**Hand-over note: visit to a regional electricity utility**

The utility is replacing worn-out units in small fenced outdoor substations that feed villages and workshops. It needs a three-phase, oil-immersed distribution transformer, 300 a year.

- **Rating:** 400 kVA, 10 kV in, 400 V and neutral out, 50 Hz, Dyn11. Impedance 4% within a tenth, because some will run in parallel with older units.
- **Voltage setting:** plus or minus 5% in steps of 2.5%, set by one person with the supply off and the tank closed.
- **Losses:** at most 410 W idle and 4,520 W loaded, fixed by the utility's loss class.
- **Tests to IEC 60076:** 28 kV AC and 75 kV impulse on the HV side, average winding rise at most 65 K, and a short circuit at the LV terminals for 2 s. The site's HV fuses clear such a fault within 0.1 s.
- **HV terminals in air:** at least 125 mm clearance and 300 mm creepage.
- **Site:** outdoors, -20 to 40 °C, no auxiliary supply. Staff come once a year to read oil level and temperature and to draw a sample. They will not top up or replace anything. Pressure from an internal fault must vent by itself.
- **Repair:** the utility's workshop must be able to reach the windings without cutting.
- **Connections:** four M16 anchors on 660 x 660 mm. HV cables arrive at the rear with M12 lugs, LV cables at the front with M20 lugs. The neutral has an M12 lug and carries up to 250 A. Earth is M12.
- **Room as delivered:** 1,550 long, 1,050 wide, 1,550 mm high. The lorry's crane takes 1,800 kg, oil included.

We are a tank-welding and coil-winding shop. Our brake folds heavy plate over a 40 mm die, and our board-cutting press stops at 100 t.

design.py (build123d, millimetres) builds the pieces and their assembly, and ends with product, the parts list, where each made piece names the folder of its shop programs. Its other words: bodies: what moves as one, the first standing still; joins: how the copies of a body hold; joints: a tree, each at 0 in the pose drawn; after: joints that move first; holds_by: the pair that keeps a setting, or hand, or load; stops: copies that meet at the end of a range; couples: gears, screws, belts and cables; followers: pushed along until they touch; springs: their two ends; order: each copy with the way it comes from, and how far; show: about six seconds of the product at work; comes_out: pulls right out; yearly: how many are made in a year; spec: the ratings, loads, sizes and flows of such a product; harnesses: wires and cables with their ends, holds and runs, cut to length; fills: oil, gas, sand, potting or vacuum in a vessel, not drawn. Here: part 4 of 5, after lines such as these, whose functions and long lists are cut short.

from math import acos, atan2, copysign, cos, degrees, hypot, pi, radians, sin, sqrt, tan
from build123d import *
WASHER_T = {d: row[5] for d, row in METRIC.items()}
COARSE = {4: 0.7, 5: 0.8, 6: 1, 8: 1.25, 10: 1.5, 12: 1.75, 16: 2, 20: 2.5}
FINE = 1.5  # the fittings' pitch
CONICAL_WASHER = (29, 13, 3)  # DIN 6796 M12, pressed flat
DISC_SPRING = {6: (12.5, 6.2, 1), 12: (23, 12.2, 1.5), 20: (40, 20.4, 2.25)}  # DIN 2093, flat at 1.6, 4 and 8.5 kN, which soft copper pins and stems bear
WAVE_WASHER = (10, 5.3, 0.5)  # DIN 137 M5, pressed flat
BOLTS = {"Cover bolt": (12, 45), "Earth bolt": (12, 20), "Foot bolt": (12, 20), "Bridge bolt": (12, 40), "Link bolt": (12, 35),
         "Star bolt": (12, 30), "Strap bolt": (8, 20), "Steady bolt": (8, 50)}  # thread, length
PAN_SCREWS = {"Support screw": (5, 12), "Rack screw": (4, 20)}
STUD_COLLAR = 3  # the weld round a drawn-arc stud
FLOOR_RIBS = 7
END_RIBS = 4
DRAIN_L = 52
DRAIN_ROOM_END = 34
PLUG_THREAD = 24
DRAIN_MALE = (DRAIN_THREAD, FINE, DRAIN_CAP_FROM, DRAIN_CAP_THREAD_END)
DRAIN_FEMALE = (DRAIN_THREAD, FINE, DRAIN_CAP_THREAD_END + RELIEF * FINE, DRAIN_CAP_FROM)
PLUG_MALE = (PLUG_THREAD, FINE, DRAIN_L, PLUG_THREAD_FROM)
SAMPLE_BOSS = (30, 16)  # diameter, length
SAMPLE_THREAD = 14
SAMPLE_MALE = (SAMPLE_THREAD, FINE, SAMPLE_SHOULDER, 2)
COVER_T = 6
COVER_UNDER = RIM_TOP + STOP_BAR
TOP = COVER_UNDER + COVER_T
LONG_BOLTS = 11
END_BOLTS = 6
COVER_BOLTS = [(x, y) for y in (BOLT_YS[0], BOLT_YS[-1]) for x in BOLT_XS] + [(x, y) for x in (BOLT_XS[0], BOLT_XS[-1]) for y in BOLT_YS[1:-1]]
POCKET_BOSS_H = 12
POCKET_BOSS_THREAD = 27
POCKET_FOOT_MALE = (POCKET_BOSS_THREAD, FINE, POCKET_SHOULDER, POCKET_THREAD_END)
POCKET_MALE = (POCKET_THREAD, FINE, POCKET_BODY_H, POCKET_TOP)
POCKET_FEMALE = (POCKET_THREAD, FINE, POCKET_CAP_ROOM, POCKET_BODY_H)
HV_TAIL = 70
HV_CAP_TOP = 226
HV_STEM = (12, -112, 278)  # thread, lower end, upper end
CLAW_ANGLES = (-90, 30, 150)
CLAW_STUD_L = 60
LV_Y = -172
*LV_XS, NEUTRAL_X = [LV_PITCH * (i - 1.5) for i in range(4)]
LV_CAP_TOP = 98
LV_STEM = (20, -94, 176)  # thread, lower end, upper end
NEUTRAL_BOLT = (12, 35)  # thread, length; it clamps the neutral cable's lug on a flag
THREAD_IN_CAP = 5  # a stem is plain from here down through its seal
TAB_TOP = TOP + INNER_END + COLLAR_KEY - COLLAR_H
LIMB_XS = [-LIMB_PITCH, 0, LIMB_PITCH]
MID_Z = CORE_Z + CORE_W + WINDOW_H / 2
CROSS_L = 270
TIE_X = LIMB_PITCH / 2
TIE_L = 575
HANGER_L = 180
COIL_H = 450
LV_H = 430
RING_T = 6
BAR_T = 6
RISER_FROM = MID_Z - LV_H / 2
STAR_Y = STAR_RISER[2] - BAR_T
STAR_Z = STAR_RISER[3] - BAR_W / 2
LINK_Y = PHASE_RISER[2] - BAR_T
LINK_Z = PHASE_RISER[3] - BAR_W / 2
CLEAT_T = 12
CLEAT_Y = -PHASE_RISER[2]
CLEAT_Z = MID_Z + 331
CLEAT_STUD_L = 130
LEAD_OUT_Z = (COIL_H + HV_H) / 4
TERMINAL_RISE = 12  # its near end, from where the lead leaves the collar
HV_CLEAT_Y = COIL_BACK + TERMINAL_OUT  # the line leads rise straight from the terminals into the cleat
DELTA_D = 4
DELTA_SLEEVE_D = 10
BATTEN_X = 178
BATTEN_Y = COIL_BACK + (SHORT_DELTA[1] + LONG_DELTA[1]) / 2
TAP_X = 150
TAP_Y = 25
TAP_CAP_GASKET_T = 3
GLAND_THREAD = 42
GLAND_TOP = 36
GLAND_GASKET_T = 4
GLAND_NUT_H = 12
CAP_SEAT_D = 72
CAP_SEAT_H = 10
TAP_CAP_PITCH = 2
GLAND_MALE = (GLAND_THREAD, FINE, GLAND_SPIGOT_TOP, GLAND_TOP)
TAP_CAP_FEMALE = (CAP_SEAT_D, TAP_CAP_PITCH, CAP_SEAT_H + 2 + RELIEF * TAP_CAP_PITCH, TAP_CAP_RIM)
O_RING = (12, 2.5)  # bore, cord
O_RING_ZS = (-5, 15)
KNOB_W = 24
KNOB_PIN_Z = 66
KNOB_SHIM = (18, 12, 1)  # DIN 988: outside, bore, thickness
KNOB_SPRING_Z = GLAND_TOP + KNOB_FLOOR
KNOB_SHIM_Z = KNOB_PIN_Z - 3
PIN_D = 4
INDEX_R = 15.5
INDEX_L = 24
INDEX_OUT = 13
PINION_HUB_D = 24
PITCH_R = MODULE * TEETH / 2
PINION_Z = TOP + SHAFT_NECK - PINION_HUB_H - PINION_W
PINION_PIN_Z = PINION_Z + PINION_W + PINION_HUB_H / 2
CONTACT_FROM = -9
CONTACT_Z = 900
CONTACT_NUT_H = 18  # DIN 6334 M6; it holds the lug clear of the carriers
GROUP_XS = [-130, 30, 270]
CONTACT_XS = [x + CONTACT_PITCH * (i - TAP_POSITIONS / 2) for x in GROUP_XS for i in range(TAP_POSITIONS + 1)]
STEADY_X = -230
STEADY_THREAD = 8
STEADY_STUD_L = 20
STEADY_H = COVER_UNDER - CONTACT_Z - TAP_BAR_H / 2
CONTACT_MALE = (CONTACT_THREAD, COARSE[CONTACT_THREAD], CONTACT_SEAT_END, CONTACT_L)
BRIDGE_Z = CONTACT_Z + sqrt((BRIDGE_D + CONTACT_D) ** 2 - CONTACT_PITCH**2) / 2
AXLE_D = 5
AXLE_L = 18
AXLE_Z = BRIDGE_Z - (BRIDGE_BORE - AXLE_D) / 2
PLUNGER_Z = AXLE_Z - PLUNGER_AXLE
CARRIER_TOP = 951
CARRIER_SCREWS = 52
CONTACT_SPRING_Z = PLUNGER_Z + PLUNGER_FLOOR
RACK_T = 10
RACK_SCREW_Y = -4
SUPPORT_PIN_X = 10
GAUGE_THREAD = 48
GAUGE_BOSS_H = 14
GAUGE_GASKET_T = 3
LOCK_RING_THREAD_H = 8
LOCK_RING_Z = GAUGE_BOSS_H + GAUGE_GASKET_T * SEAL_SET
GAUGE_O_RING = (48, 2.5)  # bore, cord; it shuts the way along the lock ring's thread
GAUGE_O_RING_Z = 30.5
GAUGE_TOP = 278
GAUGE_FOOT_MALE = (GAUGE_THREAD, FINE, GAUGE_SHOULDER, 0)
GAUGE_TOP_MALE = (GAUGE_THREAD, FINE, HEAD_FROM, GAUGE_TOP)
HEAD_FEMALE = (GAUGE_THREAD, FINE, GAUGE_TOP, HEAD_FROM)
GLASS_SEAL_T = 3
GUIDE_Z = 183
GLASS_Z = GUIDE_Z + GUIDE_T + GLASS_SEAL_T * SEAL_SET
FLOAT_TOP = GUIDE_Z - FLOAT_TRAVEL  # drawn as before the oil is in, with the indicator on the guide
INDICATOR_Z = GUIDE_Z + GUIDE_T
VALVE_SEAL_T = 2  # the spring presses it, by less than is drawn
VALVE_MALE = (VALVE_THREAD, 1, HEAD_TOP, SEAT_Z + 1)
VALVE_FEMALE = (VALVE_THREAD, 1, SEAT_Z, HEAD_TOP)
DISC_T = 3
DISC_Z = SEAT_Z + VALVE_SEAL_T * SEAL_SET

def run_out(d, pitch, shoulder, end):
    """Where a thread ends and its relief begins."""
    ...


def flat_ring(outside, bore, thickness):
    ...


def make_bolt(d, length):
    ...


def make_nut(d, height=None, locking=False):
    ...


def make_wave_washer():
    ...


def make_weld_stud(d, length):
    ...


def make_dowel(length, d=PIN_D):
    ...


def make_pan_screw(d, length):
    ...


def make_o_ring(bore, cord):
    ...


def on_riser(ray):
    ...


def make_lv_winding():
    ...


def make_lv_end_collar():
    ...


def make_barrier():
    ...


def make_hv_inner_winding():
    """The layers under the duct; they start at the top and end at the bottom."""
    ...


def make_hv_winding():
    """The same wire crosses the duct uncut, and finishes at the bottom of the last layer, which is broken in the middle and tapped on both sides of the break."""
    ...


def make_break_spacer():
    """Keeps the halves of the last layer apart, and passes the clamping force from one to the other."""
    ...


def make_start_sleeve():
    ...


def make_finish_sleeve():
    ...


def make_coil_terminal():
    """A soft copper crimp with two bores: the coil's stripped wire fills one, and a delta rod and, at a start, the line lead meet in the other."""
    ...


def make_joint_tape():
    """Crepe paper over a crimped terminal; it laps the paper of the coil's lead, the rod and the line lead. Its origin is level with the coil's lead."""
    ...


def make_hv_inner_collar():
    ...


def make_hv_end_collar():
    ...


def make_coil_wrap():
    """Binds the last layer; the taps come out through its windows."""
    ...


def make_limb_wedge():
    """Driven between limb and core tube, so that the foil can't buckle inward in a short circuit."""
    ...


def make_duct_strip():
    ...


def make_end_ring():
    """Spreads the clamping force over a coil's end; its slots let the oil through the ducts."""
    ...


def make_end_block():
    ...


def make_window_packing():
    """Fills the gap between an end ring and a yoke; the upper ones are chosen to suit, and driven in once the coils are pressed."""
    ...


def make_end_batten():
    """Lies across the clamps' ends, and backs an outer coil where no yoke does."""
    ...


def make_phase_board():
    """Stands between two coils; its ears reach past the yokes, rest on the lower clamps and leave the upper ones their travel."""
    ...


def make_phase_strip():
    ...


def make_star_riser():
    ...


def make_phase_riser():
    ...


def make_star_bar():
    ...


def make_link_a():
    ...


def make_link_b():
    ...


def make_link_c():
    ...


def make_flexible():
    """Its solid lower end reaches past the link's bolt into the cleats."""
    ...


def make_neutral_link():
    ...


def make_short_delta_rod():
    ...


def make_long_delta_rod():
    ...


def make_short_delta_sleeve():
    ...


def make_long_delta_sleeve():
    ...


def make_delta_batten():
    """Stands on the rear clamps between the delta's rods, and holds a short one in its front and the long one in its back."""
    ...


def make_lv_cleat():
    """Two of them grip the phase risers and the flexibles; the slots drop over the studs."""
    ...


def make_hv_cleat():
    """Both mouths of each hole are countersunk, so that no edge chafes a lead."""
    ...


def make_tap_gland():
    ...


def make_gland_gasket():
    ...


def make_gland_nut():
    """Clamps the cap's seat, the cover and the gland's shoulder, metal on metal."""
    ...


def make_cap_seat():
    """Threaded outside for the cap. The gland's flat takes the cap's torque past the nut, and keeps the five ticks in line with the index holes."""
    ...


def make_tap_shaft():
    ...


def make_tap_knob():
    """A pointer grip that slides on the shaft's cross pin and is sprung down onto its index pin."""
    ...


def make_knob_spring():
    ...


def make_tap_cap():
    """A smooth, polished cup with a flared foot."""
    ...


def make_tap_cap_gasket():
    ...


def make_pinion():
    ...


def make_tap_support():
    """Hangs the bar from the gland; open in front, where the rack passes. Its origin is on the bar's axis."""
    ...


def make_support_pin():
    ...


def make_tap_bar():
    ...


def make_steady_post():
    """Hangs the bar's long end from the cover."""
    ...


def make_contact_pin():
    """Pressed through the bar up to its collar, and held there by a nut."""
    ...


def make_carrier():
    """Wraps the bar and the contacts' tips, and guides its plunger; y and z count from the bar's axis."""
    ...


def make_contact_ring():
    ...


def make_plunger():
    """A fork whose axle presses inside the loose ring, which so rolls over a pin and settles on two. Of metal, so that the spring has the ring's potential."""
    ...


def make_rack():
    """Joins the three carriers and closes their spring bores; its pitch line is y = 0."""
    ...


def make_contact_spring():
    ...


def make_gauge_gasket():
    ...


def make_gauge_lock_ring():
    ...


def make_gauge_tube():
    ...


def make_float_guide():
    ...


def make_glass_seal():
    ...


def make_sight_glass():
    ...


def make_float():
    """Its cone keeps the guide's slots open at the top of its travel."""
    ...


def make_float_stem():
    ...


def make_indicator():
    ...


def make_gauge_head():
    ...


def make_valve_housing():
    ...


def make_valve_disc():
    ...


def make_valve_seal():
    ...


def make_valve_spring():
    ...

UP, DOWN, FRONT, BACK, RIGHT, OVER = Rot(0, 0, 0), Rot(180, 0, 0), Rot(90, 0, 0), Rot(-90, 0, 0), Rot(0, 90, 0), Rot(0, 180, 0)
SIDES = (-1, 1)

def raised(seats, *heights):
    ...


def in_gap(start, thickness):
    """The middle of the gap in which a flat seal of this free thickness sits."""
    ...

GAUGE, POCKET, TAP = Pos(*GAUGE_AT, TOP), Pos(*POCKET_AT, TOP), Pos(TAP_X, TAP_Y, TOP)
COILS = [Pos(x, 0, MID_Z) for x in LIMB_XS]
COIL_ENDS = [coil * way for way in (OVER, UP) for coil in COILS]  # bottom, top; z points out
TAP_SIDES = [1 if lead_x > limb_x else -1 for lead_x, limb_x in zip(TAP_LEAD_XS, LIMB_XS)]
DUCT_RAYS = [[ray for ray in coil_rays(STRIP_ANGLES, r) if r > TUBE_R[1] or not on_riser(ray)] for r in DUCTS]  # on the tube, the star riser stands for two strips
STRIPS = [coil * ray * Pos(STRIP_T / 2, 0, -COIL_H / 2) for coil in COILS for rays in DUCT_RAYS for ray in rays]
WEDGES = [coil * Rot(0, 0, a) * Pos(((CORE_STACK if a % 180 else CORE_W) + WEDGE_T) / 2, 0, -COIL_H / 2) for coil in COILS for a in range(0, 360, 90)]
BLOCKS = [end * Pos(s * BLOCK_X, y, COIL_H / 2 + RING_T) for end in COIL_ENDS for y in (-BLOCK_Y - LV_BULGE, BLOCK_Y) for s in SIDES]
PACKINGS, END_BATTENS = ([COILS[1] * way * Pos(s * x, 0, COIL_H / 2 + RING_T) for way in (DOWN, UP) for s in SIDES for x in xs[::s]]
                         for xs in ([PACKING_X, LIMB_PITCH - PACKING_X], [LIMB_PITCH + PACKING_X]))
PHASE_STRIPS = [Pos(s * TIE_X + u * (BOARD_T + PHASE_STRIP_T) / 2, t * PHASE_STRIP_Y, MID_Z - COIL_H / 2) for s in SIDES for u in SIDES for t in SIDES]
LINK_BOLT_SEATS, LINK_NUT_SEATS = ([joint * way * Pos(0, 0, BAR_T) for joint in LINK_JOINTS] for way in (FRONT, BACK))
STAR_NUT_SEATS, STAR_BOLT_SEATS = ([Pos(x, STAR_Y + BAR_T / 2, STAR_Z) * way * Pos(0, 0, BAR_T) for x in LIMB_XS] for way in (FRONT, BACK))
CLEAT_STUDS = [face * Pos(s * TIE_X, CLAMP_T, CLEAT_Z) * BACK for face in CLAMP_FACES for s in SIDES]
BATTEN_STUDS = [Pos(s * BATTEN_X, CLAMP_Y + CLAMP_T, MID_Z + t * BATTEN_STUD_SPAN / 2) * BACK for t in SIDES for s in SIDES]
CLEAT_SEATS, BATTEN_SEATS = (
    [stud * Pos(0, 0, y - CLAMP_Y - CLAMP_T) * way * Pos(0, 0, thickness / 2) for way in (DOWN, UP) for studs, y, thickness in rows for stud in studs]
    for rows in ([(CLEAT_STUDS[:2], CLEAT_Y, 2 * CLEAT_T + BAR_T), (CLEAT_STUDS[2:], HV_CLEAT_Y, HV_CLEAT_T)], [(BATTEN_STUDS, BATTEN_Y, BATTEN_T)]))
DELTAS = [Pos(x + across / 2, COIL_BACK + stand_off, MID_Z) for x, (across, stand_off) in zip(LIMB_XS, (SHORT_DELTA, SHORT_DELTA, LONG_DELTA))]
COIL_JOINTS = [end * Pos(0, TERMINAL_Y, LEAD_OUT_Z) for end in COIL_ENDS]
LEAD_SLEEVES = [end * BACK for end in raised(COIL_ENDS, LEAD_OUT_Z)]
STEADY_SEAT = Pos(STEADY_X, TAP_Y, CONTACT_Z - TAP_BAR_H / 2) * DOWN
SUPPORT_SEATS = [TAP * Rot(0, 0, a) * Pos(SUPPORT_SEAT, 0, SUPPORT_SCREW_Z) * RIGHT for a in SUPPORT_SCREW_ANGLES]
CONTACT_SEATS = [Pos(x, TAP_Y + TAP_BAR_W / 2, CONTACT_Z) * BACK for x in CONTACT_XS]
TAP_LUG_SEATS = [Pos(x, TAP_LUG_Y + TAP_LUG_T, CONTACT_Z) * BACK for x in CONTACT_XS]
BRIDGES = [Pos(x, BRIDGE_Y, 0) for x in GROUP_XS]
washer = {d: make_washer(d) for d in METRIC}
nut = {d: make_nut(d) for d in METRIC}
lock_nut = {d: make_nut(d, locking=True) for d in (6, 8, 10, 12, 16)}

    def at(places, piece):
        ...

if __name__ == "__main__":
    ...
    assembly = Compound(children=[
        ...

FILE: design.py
        *at(COILS, make_lv_winding()),  # LV winding
        *at(raised(COILS, *[s * (COIL_H + LV_H) / 4 for s in SIDES]), make_lv_end_collar()),  # LV end collar
        *at(COILS, make_barrier()),  # Barrier
        *at(COILS, make_hv_inner_winding()),  # HV inner winding
        *at(COILS, make_hv_winding()),  # HV winding
        *at(COILS, make_break_spacer()),  # Break spacer
        *at(LEAD_SLEEVES[3:], make_start_sleeve()),  # Start sleeve
        *at(LEAD_SLEEVES[:3], make_finish_sleeve()),  # Finish sleeve
        *at(raised(COIL_JOINTS, TERMINAL_RISE), make_coil_terminal()),  # Coil terminal
        *at(COIL_JOINTS, make_joint_tape()),  # Joint tape
        *at(raised(COIL_ENDS, LEAD_OUT_Z), make_hv_inner_collar()),  # HV inner collar
        *at(raised(COIL_ENDS, LEAD_OUT_Z), make_hv_end_collar()),  # HV end collar
        *at([coil * (UP if side > 0 else OVER) for coil, side in zip(COILS, TAP_SIDES)], make_coil_wrap()),  # Coil wrap
        *at(WEDGES, make_limb_wedge()),  # Limb wedge
        *at(STRIPS, make_duct_strip()),  # Duct strip
        *at(raised(COILS, *[s * (COIL_H + RING_T) / 2 for s in SIDES]), make_end_ring()),  # End ring
        *at(BLOCKS, make_end_block()),  # End block
        *at(PACKINGS, make_window_packing()),  # Window packing
        *at(END_BATTENS, make_end_batten()),  # End batten
        *at([Pos(s * TIE_X, 0, MID_Z) * Plane.YZ.location for s in SIDES], make_phase_board()),  # Phase board
        *at(PHASE_STRIPS, make_phase_strip()),  # Phase strip

        *at([Pos(x, 0, RISER_FROM) for x in LIMB_XS], make_star_riser()),  # Star riser
        *at([Pos(x, 0, RISER_FROM) for x in LIMB_XS], make_phase_riser()),  # Phase riser
        Pos(0, STAR_Y, STAR_Z) * FRONT * make_star_bar(),  # Star bar-1
        *at(STAR_NUT_SEATS, washer[12]),  # Star washer
        *at(raised(STAR_NUT_SEATS, WASHER_T[12]), nut[12]),  # Star nut
        *at(raised(STAR_BOLT_SEATS, CONICAL_WASHER[2] / 2), flat_ring(*CONICAL_WASHER)),  # Star spring washer
        *at(raised(STAR_BOLT_SEATS, CONICAL_WASHER[2]), make_bolt(*BOLTS["Star bolt"])),  # Star bolt
        Pos(LIMB_XS[2], LINK_Y, LINK_Z) * FRONT * make_link_a(),  # Link a-1
        Pos(LIMB_XS[1], LINK_Y, LINK_Z) * FRONT * make_link_b(),  # Link b-1
        Pos(LIMB_XS[0], LINK_Y, LINK_Z) * FRONT * make_link_c(),  # Link c-1
        *at([Pos(x, LV_Y, TAB_TOP) for x in LV_XS], make_flexible()),  # Flexible
        Pos(NEUTRAL_X, LV_Y, TAB_TOP) * make_neutral_link(),  # Neutral link-1
        *at(LINK_BOLT_SEATS + LINK_NUT_SEATS, washer[12]),  # Link washer
        *at(raised(LINK_BOLT_SEATS, WASHER_T[12]), make_bolt(*BOLTS["Link bolt"])),  # Link bolt
        *at(raised(LINK_NUT_SEATS, WASHER_T[12] + CONICAL_WASHER[2] / 2), flat_ring(*CONICAL_WASHER)),  # Link spring washer
        *at(raised(LINK_NUT_SEATS, WASHER_T[12] + CONICAL_WASHER[2]), nut[12]),  # Link nut
        *at(DELTAS[:2], make_short_delta_rod()),  # Short delta rod
        DELTAS[2] * make_long_delta_rod(),  # Long delta rod-1
        *at(DELTAS[:2], make_short_delta_sleeve()),  # Short delta sleeve
        DELTAS[2] * make_long_delta_sleeve(),  # Long delta sleeve-1
        *at([Pos(s * BATTEN_X, BATTEN_Y, MID_Z) * BACK * Rot(0, 0, -90 * s) for s in SIDES], make_delta_batten()),  # Delta batten
        *at(BATTEN_SEATS, washer[10]),  # Batten washer
        *at(raised(BATTEN_SEATS[:4], WASHER_T[10]), nut[10]),  # Batten nut
        *at(raised(BATTEN_SEATS[4:], WASHER_T[10]), lock_nut[10]),  # Batten lock nut
        *at([Pos(0, -CLEAT_Y - s * (BAR_T + CLEAT_T) / 2, CLEAT_Z) * FRONT for s in SIDES], make_lv_cleat()),  # LV cleat
        Pos(0, HV_CLEAT_Y, CLEAT_Z) * make_hv_cleat(),  # HV cleat-1
        *at(CLEAT_STUDS + BATTEN_STUDS, make_weld_stud(10, CLEAT_STUD_L)),  # Cleat stud
        *at(CLEAT_SEATS, washer[10]),  # Cleat washer
        *at(raised(CLEAT_SEATS[:4], WASHER_T[10]), nut[10]),  # Cleat nut
        *at(raised(CLEAT_SEATS[4:], WASHER_T[10]), lock_nut[10]),  # Cleat lock nut

        TAP * make_tap_gland(),  # Tap gland-1
        TAP * Pos(0, 0, in_gap(-COVER_T, -GLAND_GASKET_T)) * make_gland_gasket(),  # Gland gasket-1
        TAP * make_cap_seat(),  # Cap seat-1
        TAP * Pos(0, 0, CAP_SEAT_H + GLAND_NUT_H) * make_gland_nut(),  # Gland nut-1
        TAP * make_tap_cap(),  # Tap cap-1
        TAP * Pos(0, 0, TAP_CAP_GASKET_T / 2) * make_tap_cap_gasket(),  # Tap cap gasket-1
        TAP * make_tap_shaft(),  # Tap shaft-1
        *at(raised([TAP], *O_RING_ZS), make_o_ring(*O_RING)),  # Shaft O-ring
        TAP * Pos(0, 0, GLAND_TOP) * make_tap_knob(),  # Tap knob-1
        TAP * Pos(0, -INDEX_R, GLAND_TOP - INDEX_OUT) * make_dowel(INDEX_L),  # Index pin-1
        TAP * Pos(-KNOB_W / 2, 0, KNOB_PIN_Z) * RIGHT * make_dowel(KNOB_W),  # Knob pin-1
        TAP * Pos(0, 0, KNOB_SPRING_Z) * make_knob_spring(),  # Knob spring-1
        TAP * Pos(0, 0, KNOB_SHIM_Z + KNOB_SHIM[2] / 2) * flat_ring(*KNOB_SHIM),  # Knob shim-1
        Pos(TAP_X, TAP_Y, PINION_Z) * make_pinion(),  # Pinion-1
        Pos(TAP_X - PINION_HUB_D / 2, TAP_Y, PINION_PIN_Z) * RIGHT * make_dowel(PINION_HUB_D),  # Pinion pin-1
        Pos(TAP_X, TAP_Y, CONTACT_Z) * make_tap_support(),  # Tap support-1
        *at(SUPPORT_SEATS, make_wave_washer()),  # Support washer
        *at(raised(SUPPORT_SEATS, WAVE_WASHER[2]), make_pan_screw(*PAN_SCREWS["Support screw"])),  # Support screw
        *at([Pos(TAP_X + s * SUPPORT_PIN_X, TAP_Y, CONTACT_Z) * FRONT for s in SIDES], make_support_pin()),  # Support pin
        Pos(0, TAP_Y, CONTACT_Z) * make_tap_bar(),  # Tap bar-1
        Pos(STEADY_X, TAP_Y, COVER_UNDER) * DOWN * make_weld_stud(STEADY_THREAD, STEADY_STUD_L),  # Steady stud-1
        Pos(STEADY_X, TAP_Y, COVER_UNDER - STEADY_H) * make_steady_post(),  # Steady post-1
        STEADY_SEAT * washer[8],  # Steady washer-1
        STEADY_SEAT * Pos(0, 0, WASHER_T[8]) * make_bolt(*BOLTS["Steady bolt"]),  # Steady bolt-1
        *at([Pos(x, CONTACT_FROM, CONTACT_Z) * BACK for x in CONTACT_XS], make_contact_pin()),  # Contact pin
        *at(CONTACT_SEATS, washer[6]),  # Contact washer
        *at(raised(CONTACT_SEATS, WASHER_T[6]), make_nut(6, CONTACT_NUT_H)),  # Contact nut
        *at(raised(TAP_LUG_SEATS, DISC_SPRING[6][2] / 2), flat_ring(*DISC_SPRING[6])),  # Contact spring washer
        *at(raised(TAP_LUG_SEATS, DISC_SPRING[6][2]), lock_nut[6]),  # Contact lock nut
        *at([Pos(x, TAP_Y, CONTACT_Z) for x in GROUP_XS], make_carrier()),  # Carrier
        *at([p * FRONT for p in raised(BRIDGES, BRIDGE_Z)], make_contact_ring()),  # Contact ring
        *at(raised(BRIDGES, PLUNGER_Z), make_plunger()),  # Plunger
        *at([p * Pos(0, AXLE_L / 2, 0) * FRONT for p in raised(BRIDGES, AXLE_Z)], make_dowel(AXLE_L, AXLE_D)),  # Ring axle
        *at(raised(BRIDGES, CONTACT_SPRING_Z), make_contact_spring()),  # Contact spring
        Pos(0, TAP_Y - PITCH_R, CARRIER_TOP) * make_rack(),  # Rack-1
        *at([Pos(x + s * CARRIER_SCREWS / 2, RACK_SCREW_Y, CARRIER_TOP + RACK_T) for x in GROUP_XS for s in SIDES], make_pan_screw(*PAN_SCREWS["Rack screw"])),  # Rack screw

        GAUGE * make_gauge_tube(),  # Gauge tube-1
        GAUGE * Pos(0, 0, GAUGE_O_RING_Z) * make_o_ring(*GAUGE_O_RING),  # Gauge O-ring-1
        GAUGE * Pos(0, 0, in_gap(GAUGE_BOSS_H, GAUGE_GASKET_T)) * make_gauge_gasket(),  # Gauge gasket-1
        GAUGE * Pos(0, 0, LOCK_RING_Z) * make_gauge_lock_ring(),  # Gauge lock ring-1
        GAUGE * Pos(0, 0, GUIDE_Z) * make_float_guide(),  # Float guide-1
        *at(raised([GAUGE], *[in_gap(z, -GLASS_SEAL_T) for z in (GUIDE_Z, GLASS_Z, GAUGE_TOP)]), make_glass_seal()),  # Glass seal
        GAUGE * Pos(0, 0, GLASS_Z) * make_sight_glass(),  # Sight glass-1
        GAUGE * Pos(0, 0, FLOAT_TOP) * make_float(),  # Float-1
        GAUGE * Pos(0, 0, FLOAT_TOP) * make_float_stem(),  # Float stem-1
        GAUGE * Pos(0, 0, INDICATOR_Z) * make_indicator(),  # Indicator-1
        GAUGE * make_gauge_head(),  # Gauge head-1
        GAUGE * make_valve_housing(),  # Valve housing-1
        GAUGE * make_valve_disc(),  # Valve disc-1
        GAUGE * Pos(0, 0, DISC_Z - VALVE_SEAL_T / 2) * make_valve_seal(),  # Valve seal-1
        GAUGE * Pos(0, 0, DISC_Z + DISC_T) * make_valve_spring(),  # Valve spring-1
    ])


# ======== Product

def made(material, finish, *threads):
    return {"material": material, "finish": finish, **({"threads": list(threads)} if threads else {})}


def thread(male, d, pitch, start, end):
    return {"male": male, "d": d, "pitch": pitch, "from": [0, 0, start], "to": [0, 0, end]}


def relieved(male, d, pitch, shoulder, end):
    return thread(male, d, pitch, run_out(d, pitch, shoulder, end), end)


def stem_threads(d, low, high, cap_top, plain_from=TAB_TOP - TOP - BAR_T / 2):
    return thread(True, d, COARSE[d], cap_top - THREAD_IN_CAP, high), thread(True, d, COARSE[d], plain_from, low)


def bought(name, finish="zinc steel", **more):
    return {"bought": name, "finish": finish, **more}


def each(name, first, last=None):
    """Copies first to last; one number counts from 1."""
    return [f"{name}-{i}" for i in (range(first, last + 1) if last else range(1, first + 1))]


def joined(how, copies, to):
    """Each of the copies to each of the others."""
    return [[a, b, how] for a in copies for b in to]


def paired(how, copies, to):
    """The copies shared out evenly, in consecutive runs, among the others."""
    return [[a, to[i * len(to) // len(copies)], how] for i, a in enumerate(copies)]


def put(copies, way=None, travel=None):
    return {"put": [copies] if isinstance(copies, str) else copies, **({"from": way, "travel": travel} if way else {})}


def routed(copies, *legs):
    """Round corners; the legs (way, travel) lead away from the place."""
    return {"put": copies, "path": [[travel * v for v in way] for way, travel in legs]}


def wound(*copies):
    return {"put": list(copies), "in_place": "wound"}


def led(copies, lift, way, travel):
    """In from the side, then along z onto its place."""
    return routed(copies, (ABOVE, lift), (way, travel))


ABOVE, BELOW, AHEAD, BEHIND, LEFT_SIDE, RIGHT_SIDE = [0, 0, 1], [0, 0, -1], [0, -1, 0], [0, 1, 0], [-1, 0, 0], [1, 0, 0]
STEEL, GREY, GAUGE_GREY, PRIMER, GLAZE = "mild steel S235", "#c9cac3 paint", "#aebbb0 paint", "#7d3226 paint", "#38221f glaze"
BOARD_TAN, WOOD_BROWN, LAMINATE = "#c79b5e plastic", "beech", "#8a5a2b plastic"
BRASS_PLATED = {"finish": "nickel", "material": "brass C360"}
# No metal floats beside the tap contacts; the varnish that locks these screws is left out
INSULATING = dict.fromkeys(["Steady bolt", "Rack screw"], {"finish": "white plastic", "material": "PA6-GF30"})

PIECES = {
    **dict.fromkeys(["Base channel", "Floor pan", "Pan end", "Long fin rod", "End fin rod", "Long rim", "End rim", "Long stop", "End stop", "Tank hook",
                     "Floor rib", "End rib", "Plate bracket", "Floor pin", "Earth boss", "Cover", "Cover lug", "Cover rib", "Hanger boss"], made(STEEL, GREY)),
    **dict.fromkeys(["Long wall", "End wall"], made(STEEL, GREY)),
    "Flux break": made("stainless steel 304", GREY),
    "Rating plate": made("aluminium 5052-H32", "#d2d1cd paint"),
    "Drain body": made(STEEL, GREY, relieved(True, *DRAIN_MALE), thread(False, PLUG_THREAD, FINE, DRAIN_L, DRAIN_ROOM_END)),
    "Drain plug": made("brass C360", "brass", relieved(True, *PLUG_MALE)),
    "Drain cap": made(STEEL, GREY, relieved(False, *DRAIN_FEMALE)),
    "Sample boss": made(STEEL, GREY, thread(False, SAMPLE_THREAD, FINE, SAMPLE_BOSS[1], 0)),
    "Gauge boss": made(STEEL, GREY, thread(False, GAUGE_THREAD, FINE, GAUGE_BOSS_H, 0)),
    "Pocket boss": made(STEEL, GREY, thread(False, POCKET_BOSS_THREAD, FINE, POCKET_BOSS_H, 0)),
    "Thermometer pocket": made("brass C360", "nickel", relieved(True, *POCKET_MALE), relieved(True, *POCKET_FOOT_MALE)),
    "Pocket cap": made("PA6 cast", "black plastic", relieved(False, *POCKET_FEMALE)),
    **dict.fromkeys(["Drain seal", "Sample seal", "Cover gasket", "HV gasket", "LV gasket",
                     "Small stem seal", "Large stem seal", "Gland gasket", "Floor buffer",
                     "Gauge gasket", "Pocket gasket", "Glass seal", "Valve seal"], made("rubber NBR", "black rubber")),
    **dict.fromkeys(["HV porcelain", "HV cap", "LV porcelain", "LV cap", "LV inner insulator"], made("porcelain", GLAZE)),
    "HV stem": made("brass C360", "tin", *stem_threads(*HV_STEM, HV_CAP_TOP, -HV_TAIL)),
    "LV stem": made("copper ETP", "tin", *stem_threads(*LV_STEM, LV_CAP_TOP)),
    **dict.fromkeys(["Small collar", "Large collar"], made("brass C360", "tin")),
    **dict.fromkeys(["Small stop ring", "Large stop ring"], made("vulcanised fibre", "#38221f plastic")),
    "Claw": made(STEEL, "#bdb07a zinc steel"),
    "Claw pad": made("aluminium 1050-H14", "aluminium"),
    "Bridge shim": made("galvanised steel DX51D", "zinc steel"),
    **dict.fromkeys(["Bottom yoke", "Top yoke", "Outer limb", "Centre limb"], made("grain-oriented electrical steel", "#666b70 paint")),
    **dict.fromkeys(["Core foot", "Lower clamp", "Upper clamp", "Clamp gusset", "Yoke bridge"], made(STEEL, PRIMER)),
    **dict.fromkeys(["LV cushion", "Foot pad", "Bridge pad", "Clamp pad", "End ring", "Phase board", "Window packing"], made("pressboard", BOARD_TAN)),
    **dict.fromkeys(["Core tube", "Barrier", "LV end collar", "HV end collar", "Coil wrap", "Rod sleeve", "Tie sleeve",
                     "Start sleeve", "Finish sleeve", "Joint tape", "HV inner collar", "Break spacer", "Yoke band"], made("insulation winding", BOARD_TAN)),
    **dict.fromkeys(["Duct strip", "Phase strip", "Limb wedge"], made("laminated pressboard", BOARD_TAN)),
    **dict.fromkeys(["End block", "End batten", "LV cleat", "HV cleat", "Delta batten"], made("densified wood", WOOD_BROWN)),
    **dict.fromkeys(["LV winding", "HV inner winding", "HV winding"], made("copper winding", "copper")),
    **dict.fromkeys(["Star riser", "Phase riser", "Coil terminal", "Short delta rod", "Long delta rod"], made("copper ETP", "copper")),
    **dict.fromkeys(["Star bar", "Link a", "Link b", "Link c", "Neutral flag", "Earth strap"], made("copper ETP", "tin")),
    **dict.fromkeys(["Flexible", "Neutral link"], made("laminated busbar copper", "tin")),
    "Tap gland": made("brass C360", "brass", relieved(True, *GLAND_MALE)),
    "Gland nut": made("brass C360", "nickel", thread(False, GLAND_THREAD, FINE, -GLAND_NUT_H, 0)),
    "Cap seat": made("brass C360", "nickel", thread(True, CAP_SEAT_D, TAP_CAP_PITCH, 0, CAP_SEAT_H)),
    "Tap cap": made("aluminium 6061-T6", "chrome", relieved(False, *TAP_CAP_FEMALE)),
    "Tap cap gasket": made("foam", "black rubber"),  # closed-cell sponge rubber, which a hand on the cap can squeeze
    "Tap shaft": made("stainless steel 303", "stainless steel"),
    "Tap knob": made("aluminium 6061-T6", "red paint"),
    **dict.fromkeys(["Pinion", "Tap support", "Tap bar", "Steady post", "Carrier", "Rack"], made("phenolic laminate", LAMINATE)),
    "Plunger": made("brass C360", "brass"),
    "Support pin": made("pultruded GRP", "#b9c48a plastic"),
    "Contact pin": made("copper ETP", "silver", relieved(True, *CONTACT_MALE)),
    "Contact ring": made("copper ETP", "silver"),
    "Contact spring": made("spring steel", "steel"),
    "Gauge tube": made("aluminium 6061-T6", GAUGE_GREY, relieved(True, *GAUGE_FOOT_MALE), relieved(True, *GAUGE_TOP_MALE)),
    "Gauge lock ring": made("aluminium 6061-T6", GREY, thread(False, GAUGE_THREAD, FINE, 0, LOCK_RING_THREAD_H)),
    "Gauge head": made("aluminium 6061-T6", GAUGE_GREY, relieved(False, *HEAD_FEMALE), relieved(False, *VALVE_FEMALE)),
    "Float guide": made("aluminium 5052-H32", "aluminium"),
    "Sight glass": made("borosilicate glass 3.3", "clear"),
    "Float": made("foam", "black plastic"),
    "Float stem": made("aluminium 6061-T6", "aluminium"),
    "Indicator": made("PA6 cast", "#16202c plastic"),
    "Valve housing": made("aluminium 6061-T6", "aluminium", relieved(True, *VALVE_MALE)),
    "Valve disc": made("stainless steel 303", "stainless steel"),
    **dict.fromkeys(["Valve spring", "Knob spring"], made("stainless steel 304", "stainless steel")),
}
PIECES = {name: {"folder": name.lower().replace(" ", "_"), **row} for name, row in PIECES.items()} | {
    **dict.fromkeys(["Cover washer", "Cross washer", "Bridge washer", "Link washer", "Star washer"], bought("ISO7089 M12")),
    **dict.fromkeys(["Cross nut", "Tie nut", "Bridge nut"], bought("ISO7040 M12")),
    **dict.fromkeys(["Cover nut", "Link nut", "Star nut"], bought("ISO4032 M12")),
    **dict.fromkeys(["Link spring washer", "Star spring washer", "Earth washer", "Foot washer", "Tie washer"],
                    bought("conical spring washer DIN 6796 M12", "blackened steel", material="spring steel", grams=12)),
    **{name: bought("disc spring DIN 2093 {:g}x{:g}x{:g}".format(*DISC_SPRING[d]), "blackened steel", material="spring steel", grams=grams)
       for name, d, grams in (("Contact spring washer", 6, 1), ("Small spring washer", 12, 4), ("Large spring washer", 20, 16))},
    **{name: bought("stainless disc spring DIN 2093 {:g}x{:g}x{:g}".format(*DISC_SPRING[d]), "stainless steel", material="stainless spring steel 301", grams=grams)
       for name, d, grams in (("Terminal spring washer", 12, 4), ("LV spring washer", 20, 16))},
    **{name: bought(f"ISO4017 M{d}x{length}", **INSULATING.get(name, {})) for name, (d, length) in BOLTS.items()},
    **{name: bought(f"ISO7045 M{d}x{length}", **INSULATING.get(name, {})) for name, (d, length) in PAN_SCREWS.items()},
    **dict.fromkeys(["Claw washer", "Cleat washer", "Batten washer"], bought("ISO7089 M10")),
    **dict.fromkeys(["Claw nut", "Cleat nut", "Batten nut"], bought("ISO4032 M10")),
    **dict.fromkeys(["Cleat lock nut", "Batten lock nut"], bought("ISO7040 M10")),
    "Contact washer": bought("ISO7089 M6"), "Contact lock nut": bought("ISO7040 M6"),
    "Contact nut": bought("coupling nut DIN 6334 M6", grams=10, threads=[thread(False, 6, COARSE[6], 0, CONTACT_NUT_H)], **BRASS_PLATED),
    "Support washer": bought("DIN137 M5"), "Lead thin nut": bought("ISO4035 M12", **BRASS_PLATED),
    **dict.fromkeys(["HV washer", "Lead washer", "Neutral washer"], bought("ISO7089 M12", **BRASS_PLATED)),
    **dict.fromkeys(["HV nut", "Lead nut", "Neutral nut"], bought("ISO4032 M12", **BRASS_PLATED)),
    "Neutral bolt": bought("ISO4017 M{}x{}".format(*NEUTRAL_BOLT), **BRASS_PLATED),
    "Sample valve": bought("needle valve M14x1.5 with capped hose tail", grams=140, threads=[relieved(True, *SAMPLE_MALE)], **BRASS_PLATED),
    "LV washer": bought("ISO7089 M20", **BRASS_PLATED), "LV nut": bought("ISO4032 M20", **BRASS_PLATED), "LV thin nut": bought("ISO4035 M20", **BRASS_PLATED),
    "Cover spacer": bought("heavy washer DIN 7349 M12", material=STEEL, grams=27),
    **{name: bought(f"crepe paper tube {DELTA_D}x{DELTA_SLEEVE_D}, {length} long", BOARD_TAN, material="kraft paper", grams=grams)
       for name, length, grams in (("Short delta sleeve", 530, 20), ("Long delta sleeve", 795, 30))},
    "Lead lug": bought("angled cable lug 10 mm2 for M12", "tin", material="copper ETP", grams=10),
    **dict.fromkeys(["LV cap washer", "LV foot washer"], bought("heavy washer DIN 7349 M20", grams=80, **BRASS_PLATED)),
    "Cross rod": bought(f"ROD M12x{CROSS_L}"), "Tie rod": bought(f"ROD M12x{TIE_L}"), "Hanger rod": bought(f"ROD M16x{HANGER_L}"),
    "Hanger washer": bought("ISO7089 M16"), "Hanger nut": bought("ISO4032 M16"), "Hanger lock nut": bought("ISO7040 M16"),
    "Strap washer": bought("ISO7089 M8"), "Strap nut": bought("ISO7040 M8"),
    "Claw stud": bought(f"weld-on stud M10x{CLAW_STUD_L}", GREY, material=STEEL, grams=33, threads=[thread(True, 10, COARSE[10], -35, 0)]),
    "Cleat stud": bought(f"weld stud M10x{CLEAT_STUD_L}", "steel", material=STEEL, grams=65, threads=[thread(True, 10, COARSE[10], 10, CLEAT_STUD_L)]),
    "Plate rivet": bought("RIVET 3x3", "aluminium"), "Shaft O-ring": bought("ORING 12x2.5", "black rubber", material="rubber NBR"),
    "Gauge O-ring": bought("ORING 48x2.5", "black rubber", material="rubber NBR"),
    "Pinion pin": bought(f"ISO2338 {PIN_D}x{PINION_HUB_D}", "steel"), "Ring axle": bought(f"ISO2338 {AXLE_D}x{AXLE_L}", "steel"),
    **{name: bought(f"hardened dowel pin ISO 8734 {PIN_D}x{length}", "steel", material="bearing steel 100Cr6", grams=2)
       for name, length in (("Knob pin", KNOB_W), ("Index pin", INDEX_L))},
    "Knob shim": bought("shim washer DIN 988 12x18x1", "stainless steel", material="stainless steel 304", grams=1),
    "Steady stud": bought(f"weld stud M8x{STEADY_STUD_L}", "steel", material=STEEL, grams=8, threads=[thread(True, 8, COARSE[8], STUD_COLLAR, STEADY_STUD_L)]),
    "Steady washer": bought("NYLON M8", "white plastic"),
}

LONG_WALLS, END_WALLS, LINKS = each("Long wall", 2), each("End wall", 2), ["Link c-1", "Link b-1", "Link a-1"]
LIMBS, DELTA_RODS = ["Outer limb-1", "Centre limb-1", "Outer limb-2"], [*each("Short delta rod", 2), "Long delta rod-1"]
SLEEVES, FLUX_BREAKS = [*each("Short delta sleeve", 2), "Long delta sleeve-1"], each("Flux break", 3)
PAN_RIBS, STOP_RINGS = each("Floor rib", FLOOR_RIBS) + each("End rib", 2 * END_RIBS), each("Small stop ring", 3) + each("Large stop ring", 4)
CLAMPS = {  # each clamp with the gussets and studs that are welded in it
    "Lower clamp-1": each("Clamp gusset", 4), "Lower clamp-2": each("Clamp gusset", 5, 8) + each("Cleat stud", 5, 6),
    "Upper clamp-1": each("Clamp gusset", 9, 14) + each("Cleat stud", 2),
    "Upper clamp-2": each("Clamp gusset", 15, 20) + each("Cleat stud", 3, 4) + each("Cleat stud", 7, 8),
}


def duct(coil, k):
    counts = [len(rays) for rays in DUCT_RAYS]
    first = (coil - 1) * sum(counts) + sum(counts[:k])
    return each("Duct strip", first + 1, first + counts[k])


# Glue is the resin-dotted paper and the varnish, cured in the drying oven; the foil's weld to its risers is a cold one
def coil_joins(i):
    tube, lv, _, inner, hv = shells = [f"{name}-{i}" for name in ("Core tube", "LV winding", "Barrier", "HV inner winding", "HV winding")]
    return [*[[strip, shell, "glue"] for k, rays in enumerate(DUCT_RAYS) for strip, ray in zip(duct(i, k), rays)
              for shell in shells[k:k + 2] if shell != lv or not on_riser(ray)],
            *joined("glue", [f"LV end collar-{i}", f"LV end collar-{i + 3}"], [lv]), *joined("glue", [f"HV inner collar-{i}", f"HV inner collar-{i + 3}"], [inner]),
            *joined("glue", [f"HV end collar-{i}", f"HV end collar-{i + 3}", f"Break spacer-{i}", f"Finish sleeve-{i}", f"Coil wrap-{i}"], [hv]),
            *joined("glue", each("Limb wedge", 4 * i - 3, 4 * i), [tube]), *joined("glue", [f"Start sleeve-{i}"], [inner, f"HV end collar-{i + 3}"]),
            *[[f"End ring-{k}", f"HV {kind} collar-{k}", "glue"] for k in (i, i + 3) for kind in ("inner", "end")],
            *joined("weld", [f"Star riser-{i}", f"Phase riser-{i}"], [lv])]


def strip_steps(i, k):
    """Laid on the shell from both sides."""
    return [put([strip for strip, ray in zip(duct(i, k), DUCT_RAYS[k]) if s * ray.position.X > 0], [s, 0, 0], 100) for s in SIDES]


def coil_group(i):
    """Wound outward from the tube, each shell tight on the last, and then varnished. The foil is welded to the star riser before its first turn, and to the phase riser after its last."""
    return {"group": f"coil {i}", "steps": [
        put(f"Core tube-{i}"), *strip_steps(i, 0), put(f"Star riser-{i}", AHEAD, 40), wound(f"LV winding-{i}"), wound(f"LV end collar-{i}", f"LV end collar-{i + 3}"),
        put(f"Phase riser-{i}", AHEAD, 60), *strip_steps(i, 1), wound(f"Barrier-{i}"), *strip_steps(i, 2),
        wound(f"HV inner winding-{i}"), wound(f"Start sleeve-{i}"), wound(f"HV inner collar-{i}", f"HV inner collar-{i + 3}"), *strip_steps(i, 3),
        wound(f"HV winding-{i}"), wound(f"Break spacer-{i}", f"Finish sleeve-{i}"), wound(f"HV end collar-{i}", f"HV end collar-{i + 3}"), wound(f"Coil wrap-{i}")]}


def claw_steps(name, lift=0):
    """From the side, under the lowest shed."""
    sides = [(each(name, 9)[k::3], [cos(radians(a)), sin(radians(a)), 0]) for k, a in enumerate(CLAW_ANGLES)]
    return [led(copies, lift, way, 50) if lift else put(copies, way, 50) for copies, way in sides]


def clamp_steps(lift, *kinds):
    """Into the open sides of the clamps, two in front and two behind."""
    return [led(copies[k:k + 2], lift, way, 130) for copies in kinds for k, way in ((0, AHEAD), (2, BEHIND))]


def tie_steps(copies):
    """Into the upper clamps; in front, over the star bar and round the cleats' studs."""
    return [*[routed([copy], (ABOVE, 25), (way, 25), (ABOVE, 40), (AHEAD, 130)) for copy, way in zip(copies, (LEFT_SIDE, RIGHT_SIDE))],
            led(copies[2:], 25, BEHIND, 130)]


def link_steps(copies):
    """Over the links, beside the flexibles, and for the neutral along the star bar."""
    return [routed(copies[3:6], (BEHIND, 22), (RIGHT_SIDE, 40), (ABOVE, 45), (AHEAD, 130)), routed(copies[:3], (BEHIND, 25), (ABOVE, 45), (AHEAD, 130)),
            routed(copies[6:], (BEHIND, 25), (ABOVE, 40), (AHEAD, 25), (RIGHT_SIDE, 280))]


def rim_steps(copies):
    """Under the drip edge and over the fins, side by side."""
    cuts = [0, LONG_BOLTS, 2 * LONG_BOLTS, 2 * LONG_BOLTS + END_BOLTS - 2, len(COVER_BOLTS)]
    return [led(copies[a:b], -25, way, 220) for a, b, way in zip(cuts, cuts[1:], (AHEAD, BEHIND, LEFT_SIDE, RIGHT_SIDE))]


JOINS = [
    # Tank and cover: oil-tight MIG seams; the studs of cleats and steady are drawn-arc welded
    *joined("weld", [*each("Base channel", 2), *each("Pan end", 2), *each("Floor pin", 4), "Drain body-1", "Sample boss-1", *LONG_WALLS], ["Floor pan-1"]),
    *joined("weld", PAN_RIBS, ["Floor pan-1"]), *paired("weld", PAN_RIBS[FLOOR_RIBS:], each("Pan end", 2)),
    *paired("weld", PAN_RIBS[FLOOR_RIBS:], ["Floor rib-1", f"Floor rib-{FLOOR_RIBS}"]),
    *paired("weld", END_WALLS, each("Pan end", 2)), *joined("weld", LONG_WALLS, END_WALLS), ["Earth boss-1", "Pan end-2", "weld"],
    *paired("weld", each("Long rim", 2), LONG_WALLS), *paired("weld", each("End rim", 2), END_WALLS), *joined("weld", each("Long rim", 2), each("End rim", 2)),
    *paired("weld", each("Long stop", 2), each("Long rim", 2)), *paired("weld", each("End stop", 2), each("End rim", 2)),
    *paired("weld", each("Long fin rod", 4), LONG_WALLS), *paired("weld", each("End fin rod", 4), END_WALLS),
    *joined("weld", each("Tank hook", 2, 3), ["End rim-1"]), *joined("weld", ["Tank hook-1", "Tank hook-4"], ["End rim-2"]),
    ["Plate bracket-1", "Long wall-1", "weld"],
    *joined("weld", [*each("Cover lug", 2), *each("Cover rib", 2), *each("Hanger boss", 4), *each("Claw stud", 9), "Gauge boss-1", "Pocket boss-1", "Steady stud-1"],
            ["Cover-1"]),
    *joined("weld", FLUX_BREAKS, ["Cover-1"]),  # with austenitic wire, and ground flush
    *joined("weld", ["Hanger boss-1", "Hanger boss-3"], ["Cover rib-1"]), *joined("weld", ["Hanger boss-2", "Hanger boss-4"], ["Cover rib-2"]),
    *[join for clamp, parts in CLAMPS.items() for join in joined("weld", parts, [clamp])],
    *paired("solder", each("Small collar", 3), each("HV stem", 3)), *paired("solder", each("Large collar", 4), each("LV stem", 4)),
    # The delta: each rod runs from one coil's start to the next coil's finish
    *paired("crimp", each("Coil terminal", 3), each("HV winding", 3)), *paired("crimp", each("Coil terminal", 4, 6), each("HV inner winding", 3)),
    *paired("crimp", DELTA_RODS, each("Coil terminal", 4, 6)), *paired("crimp", DELTA_RODS, [f"Coil terminal-{i}" for i in (2, 3, 1)]),
    *paired("glue", SLEEVES, DELTA_RODS), *paired("glue", SLEEVES[:2], each("Delta batten", 2)), *joined("glue", SLEEVES[2:], each("Delta batten", 2)),
    *paired("glue", each("Joint tape", 6), each("Coil terminal", 6)), *[join for i in (1, 2, 3) for join in coil_joins(i)],
    *paired("glue", each("End block", 24), each("End ring", 6)), *paired("glue", each("Foot pad", 2), each("Core foot", 2)),
    *paired("glue", each("Clamp pad", 4), each("Lower clamp", 2) + each("Upper clamp", 2)),
    *paired("glue", each("Phase strip", 8), each("Phase board", 2)), *paired("glue", each("Phase strip", 8), [f"Coil wrap-{i}" for i in (1, 2, 2, 3)]),
    *paired("glue", each("Bridge pad", 2), each("Yoke bridge", 2)), *paired("glue", each("Yoke band", 4), ["Bottom yoke-1", "Top yoke-1"]),
    *paired("glue", each("Window packing", 8), [f"End ring-{i}" for i in (1, 2, 2, 3, 4, 5, 5, 6)]),
    *paired("glue", each("End batten", 4), [f"End ring-{i}" for i in (1, 3, 4, 6)]),
    *paired("rests", each("Tie sleeve", 4), each("Lower clamp", 2)), *paired("press", each("Ring axle", 3), each("Plunger", 3)),
    *joined("press", each("Contact pin", 18), ["Tap bar-1"]), *joined("glue", each("Support pin", 2), ["Tap bar-1", "Tap support-1"]),
    *joined("press", ["Knob pin-1", "Pinion pin-1"], ["Tap shaft-1"]), ["Index pin-1", "Tap knob-1", "press"],
    *joined("glue", ["Float-1", "Indicator-1"], ["Float stem-1"]), ["Valve seal-1", "Valve disc-1", "glue"],
    ["Indicator-1", "Float guide-1", "rests"],  # until the oil lifts the float, a third immersed; that motion is left out
    *paired("glue", STOP_RINGS, each("HV porcelain", 3) + each("LV porcelain", 4)),  # so that they stay centred under the caps
    ["Drain seal-1", "Drain plug-1", "glue"], ["Tap cap gasket-1", "Cover-1", "glue"],
    *joined("glue", ["Cover gasket-1"], each("Long rim", 2) + each("End rim", 2)),  # so that it stays put while the cover comes down
]

# Tank and cover are leak-tested and painted before their fittings go on, and the core is laid and laced book by book; core and coils are dried
# and pressed again before the upper packings and the bridges go on, and the oil goes in before the valve, in a vacuum chamber. The order leaves that out
ORDER = [
    {"group": "tank", "steps": [
        put("Floor pan-1"), put(each("Base channel", 2), BELOW, 50), put(each("Pan end", 2), ABOVE, 140), put(each("Floor pin", 4), ABOVE, 140),
        put(PAN_RIBS[:FLOOR_RIBS], ABOVE, 140), put(PAN_RIBS[FLOOR_RIBS:], ABOVE, 140),
        put(["Drain body-1", "Sample boss-1"], AHEAD, 30), put("Earth boss-1", RIGHT_SIDE, 30), put(END_WALLS, ABOVE, 50),
        put("Long wall-1", AHEAD, 50), put("Long wall-2", BEHIND, 50),
        put(each("Long rim", 2), ABOVE, 50), put(each("End rim", 2), ABOVE, 100), put(each("Long stop", 2), ABOVE, 30), put(each("End stop", 2), ABOVE, 30),
        put(each("Tank hook", 2), AHEAD, 120), put(each("Tank hook", 3, 4), BEHIND, 120),
        put([*each("Long fin rod", 2), "Plate bracket-1"], AHEAD, 30), put(each("Long fin rod", 3, 4), BEHIND, 30),
        put(each("End fin rod", 2), LEFT_SIDE, 30), put(each("End fin rod", 3, 4), RIGHT_SIDE, 30)]},
    *[coil_group(i) for i in (1, 2, 3)],
    *[{"group": f"stem {i}", "steps": [put(stem), put(collar, ABOVE, 240)]}
      for i, (stem, collar) in enumerate(zip(each("HV stem", 3) + each("LV stem", 4), each("Small collar", 3) + each("Large collar", 4)), 1)],
    {"group": "tap spindle", "steps": [put("Tap shaft-1"), put(each("Shaft O-ring", 2), BELOW, 90)]},
    {"group": "tap head", "steps": [put("Tap gland-1"), put("@tap spindle", ABOVE, 110), put("Pinion-1", BELOW, 40),
                                    put("Pinion pin-1", RIGHT_SIDE, 50), put("Gland gasket-1", ABOVE, 90)]},
    *[{"group": f"contact {i}", "steps": [put(f"Plunger-{i}"), put(f"Contact ring-{i}", BELOW, 40), put(f"Ring axle-{i}", AHEAD, 30)]} for i in (1, 2, 3)],
    {"group": "tap changer", "steps": [
        put("Tap bar-1"), put(each("Contact pin", 18), AHEAD, 60), put(each("Contact washer", 18), BEHIND, 30), put(each("Contact nut", 18), BEHIND, 30),
        put("Tap support-1", ABOVE, 50), put(each("Support pin", 2), BEHIND, 60),
        put(each("Carrier", 2), LEFT_SIDE, 320), put("Carrier-3", RIGHT_SIDE, 120), *[put(f"@contact {i}", ABOVE, 60) for i in (1, 2, 3)],
        put(each("Contact spring", 3), ABOVE, 40), put("Rack-1", ABOVE, 60), put(each("Rack screw", 6), ABOVE, 40), put("@tap head", ABOVE, 60),
        *[put(f"Support {kind}-{i}", way, 25) for i, way in enumerate((RIGHT_SIDE, BEHIND, LEFT_SIDE), 1) for kind in ("washer", "screw")]]},
    {"group": "cover", "steps": [
        put("Cover-1"), put(FLUX_BREAKS, ABOVE, 20), put([*each("Cover lug", 2), *each("Claw stud", 9), "Gauge boss-1", "Pocket boss-1"], ABOVE, 120),
        put([*each("Hanger boss", 4), "Steady stud-1"], BELOW, 50), put(each("Cover rib", 2), BELOW, 70),
        put(each("HV gasket", 3) + each("LV gasket", 4), ABOVE, 80),
        put(each("HV porcelain", 3) + each("LV porcelain", 4), ABOVE, 150),
        *claw_steps("Claw pad", 32), *claw_steps("Claw"), *claw_steps("Claw washer", 22), *claw_steps("Claw nut", 20),
        put(each("LV cushion", 4), BELOW, 50), put(each("LV inner insulator", 4), BELOW, 50),
        *[put(f"@stem {i}", BELOW, 400) for i in range(1, 8)],
        put(each("Small stem seal", 3) + each("Large stem seal", 4) + STOP_RINGS, ABOVE, 130),
        put(each("HV cap", 3) + each("LV cap", 4), ABOVE, 130),
        put(each("HV washer", 3) + each("LV cap washer", 4), ABOVE, 100),
        put(each("HV nut", 3) + each("LV nut", 4), ABOVE, 100),
        put(each("HV washer", 4, 6) + each("LV washer", 4), ABOVE, 80), put("Neutral flag-1", ABOVE, 80),
        put(each("HV washer", 7, 9) + each("LV washer", 5, 8), ABOVE, 80),
        put(each("Terminal spring washer", 3) + each("LV spring washer", 4), ABOVE, 80),
        put(each("HV nut", 4, 6) + each("LV nut", 9, 12), ABOVE, 80),
        put(each("HV nut", 7, 9) + each("LV thin nut", 4), ABOVE, 50),
        put("Neutral washer-2", BELOW, 40), put("Neutral bolt-1", BELOW, 40),
        put("Neutral washer-1", ABOVE, 40), put("Terminal spring washer-4", ABOVE, 40), put("Neutral nut-1", ABOVE, 40),
        put(each("Lead nut", 3), BELOW, 50), put([*each("Flexible", 3), "Neutral link-1"], BELOW, 80), led(each("LV foot washer", 4), -44, BEHIND, 60),
        led(each("Large spring washer", 4), -36, BEHIND, 60), led(each("LV nut", 5, 8), -34, BEHIND, 60),
        led(each("LV thin nut", 5, 8), -16, BEHIND, 60),
        put("Steady post-1", BELOW, 30), put("@tap changer", BELOW, 200), put("Cap seat-1", ABOVE, 80), put("Gland nut-1", ABOVE, 80),
        put("Steady washer-1", BELOW, 20), put("Steady bolt-1", BELOW, 60),
        put(each("Hanger rod", 4), BELOW, 50), put(each("Hanger nut", 4), BELOW, 70), put(each("Hanger washer", 4), BELOW, 60)]},
    *[{"group": name, "steps": [put(clamp), put(parts, way, 60)]}
      for (clamp, parts), name, way in zip(CLAMPS.items(), ("lower clamp 1", "lower clamp 2", "upper clamp 1", "upper clamp 2"), 2 * [AHEAD, BEHIND])],
    *[{"group": f"delta {i}", "steps": [put(rod), {"put": [sleeve], "along": rod}]} for i, (rod, sleeve) in enumerate(zip(DELTA_RODS, SLEEVES), 1)],
    {"group": "delta", "steps": [put("@delta 3"), put(each("Delta batten", 2), AHEAD, 60), put("@delta 1", AHEAD, 40), put("@delta 2", AHEAD, 40)]},
    {"group": "active part", "steps": [
        put("Bottom yoke-1"), put(LIMBS, ABOVE, 160), wound(*each("Yoke band", 2)), put("Clamp pad-1", AHEAD, 30), put("Clamp pad-2", BEHIND, 30),
        put("@lower clamp 1", AHEAD, 30), put("@lower clamp 2", BEHIND, 30),
        put("Rod sleeve-1", LEFT_SIDE, 60), put("Rod sleeve-2", RIGHT_SIDE, 60),
        put(each("Cross rod", 2), AHEAD, 320), put(each("Cross washer", 2), AHEAD, 60), put(each("Cross washer", 5, 6), BEHIND, 60),
        put(each("Cross nut", 2), AHEAD, 60), put(each("Cross nut", 5, 6), BEHIND, 60),
        put(each("Foot pad", 2), BELOW, 30), put(each("Core foot", 2), BELOW, 30), *clamp_steps(30, each("Foot washer", 4), each("Foot bolt", 4)),
        put(each("End block", 12) + each("Window packing", 4) + each("End batten", 2), ABOVE, 50),
        put(each("End ring", 3), ABOVE, 630), *[put(f"@coil {i}", ABOVE, 640) for i in (1, 2, 3)],
        put(each("Limb wedge", 12), ABOVE, 640), put(each("Phase board", 2), ABOVE, 680), put(each("Phase strip", 8), ABOVE, 640),
        put(each("End ring", 4, 6), ABOVE, 200), put(each("End block", 13, 24) + each("End batten", 3, 4), ABOVE, 190),
        put("Star bar-1", ABOVE, 140), put(each("Star washer", 3), ABOVE, 130), put(each("Star nut", 3), ABOVE, 130),
        put(each("Star spring washer", 3), BEHIND, 25), put(each("Star bolt", 3), BEHIND, 40),
        put("Top yoke-1", ABOVE, 190), wound(*each("Yoke band", 3, 4)), put(each("Tie rod", 4), ABOVE, 700), put(each("Tie sleeve", 4), ABOVE, 680),
        routed(["Clamp pad-3"], (AHEAD, 2), (ABOVE, 160)), routed(["Clamp pad-4"], (BEHIND, 2), (ABOVE, 160)),
        put("@upper clamp 1", ABOVE, 160), put("@upper clamp 2", ABOVE, 160), put("Earth strap-1", ABOVE, 120),
        put(each("Rod sleeve", 3, 4), ABOVE, 100),
        put(each("Cross rod", 3, 4), AHEAD, 380), put(each("Cross washer", 3, 4), AHEAD, 60), put(each("Cross washer", 7, 8), BEHIND, 60),
        put(each("Cross nut", 3, 4), AHEAD, 60), put(each("Cross nut", 7, 8), BEHIND, 60),
        *clamp_steps(-25, each("Tie washer", 4), each("Tie nut", 4)), *tie_steps(each("Tie washer", 5, 8)), *tie_steps(each("Tie nut", 5, 8)),
        put(each("Window packing", 5, 8), BEHIND, 250),
        put(each("Bridge pad", 2) + each("Bridge shim", 4), ABOVE, 40), put(each("Yoke bridge", 2), ABOVE, 40),
        put(each("Bridge washer", 4), ABOVE, 30), put(each("Bridge bolt", 4), ABOVE, 50),
        *clamp_steps(-25, each("Bridge washer", 5, 8), each("Bridge nut", 4)),
        put("Strap washer-1", ABOVE, 30), put("Strap bolt-1", ABOVE, 40), put("Strap washer-2", BELOW, 25), put("Strap nut-1", BELOW, 25),
        put(each("Batten nut", 4), BEHIND, 70), put(each("Batten washer", 4), BEHIND, 60), put("@delta", BEHIND, 80),
        put(each("Batten washer", 5, 8), BEHIND, 30), put(each("Batten lock nut", 4), BEHIND, 30),
        led(each("Coil terminal", 3), -35, BEHIND, 80), led(each("Coil terminal", 4, 6), 35, BEHIND, 80),
        put(each("Cleat nut", 2), AHEAD, 70), put(each("Cleat washer", 2), AHEAD, 60), put(each("LV cleat", 2), ABOVE, 110),
        put(each("Cleat nut", 3, 4), BEHIND, 70), put(each("Cleat washer", 3, 4), BEHIND, 60), put("HV cleat-1", BEHIND, 60),
        put(each("Cleat washer", 7, 8), BEHIND, 30), put(each("Cleat lock nut", 3, 4), BEHIND, 30),
        put("@cover", ABOVE, 160), *clamp_steps(-50, each("Hanger washer", 5, 8), each("Hanger lock nut", 4)),
        put(LINKS, AHEAD, 130), put(each("Link washer", 7), AHEAD, 40), put(each("Link bolt", 7), AHEAD, 80),
        *link_steps(each("Link washer", 8, 14)), *link_steps(each("Link spring washer", 7)), *link_steps(each("Link nut", 7)),
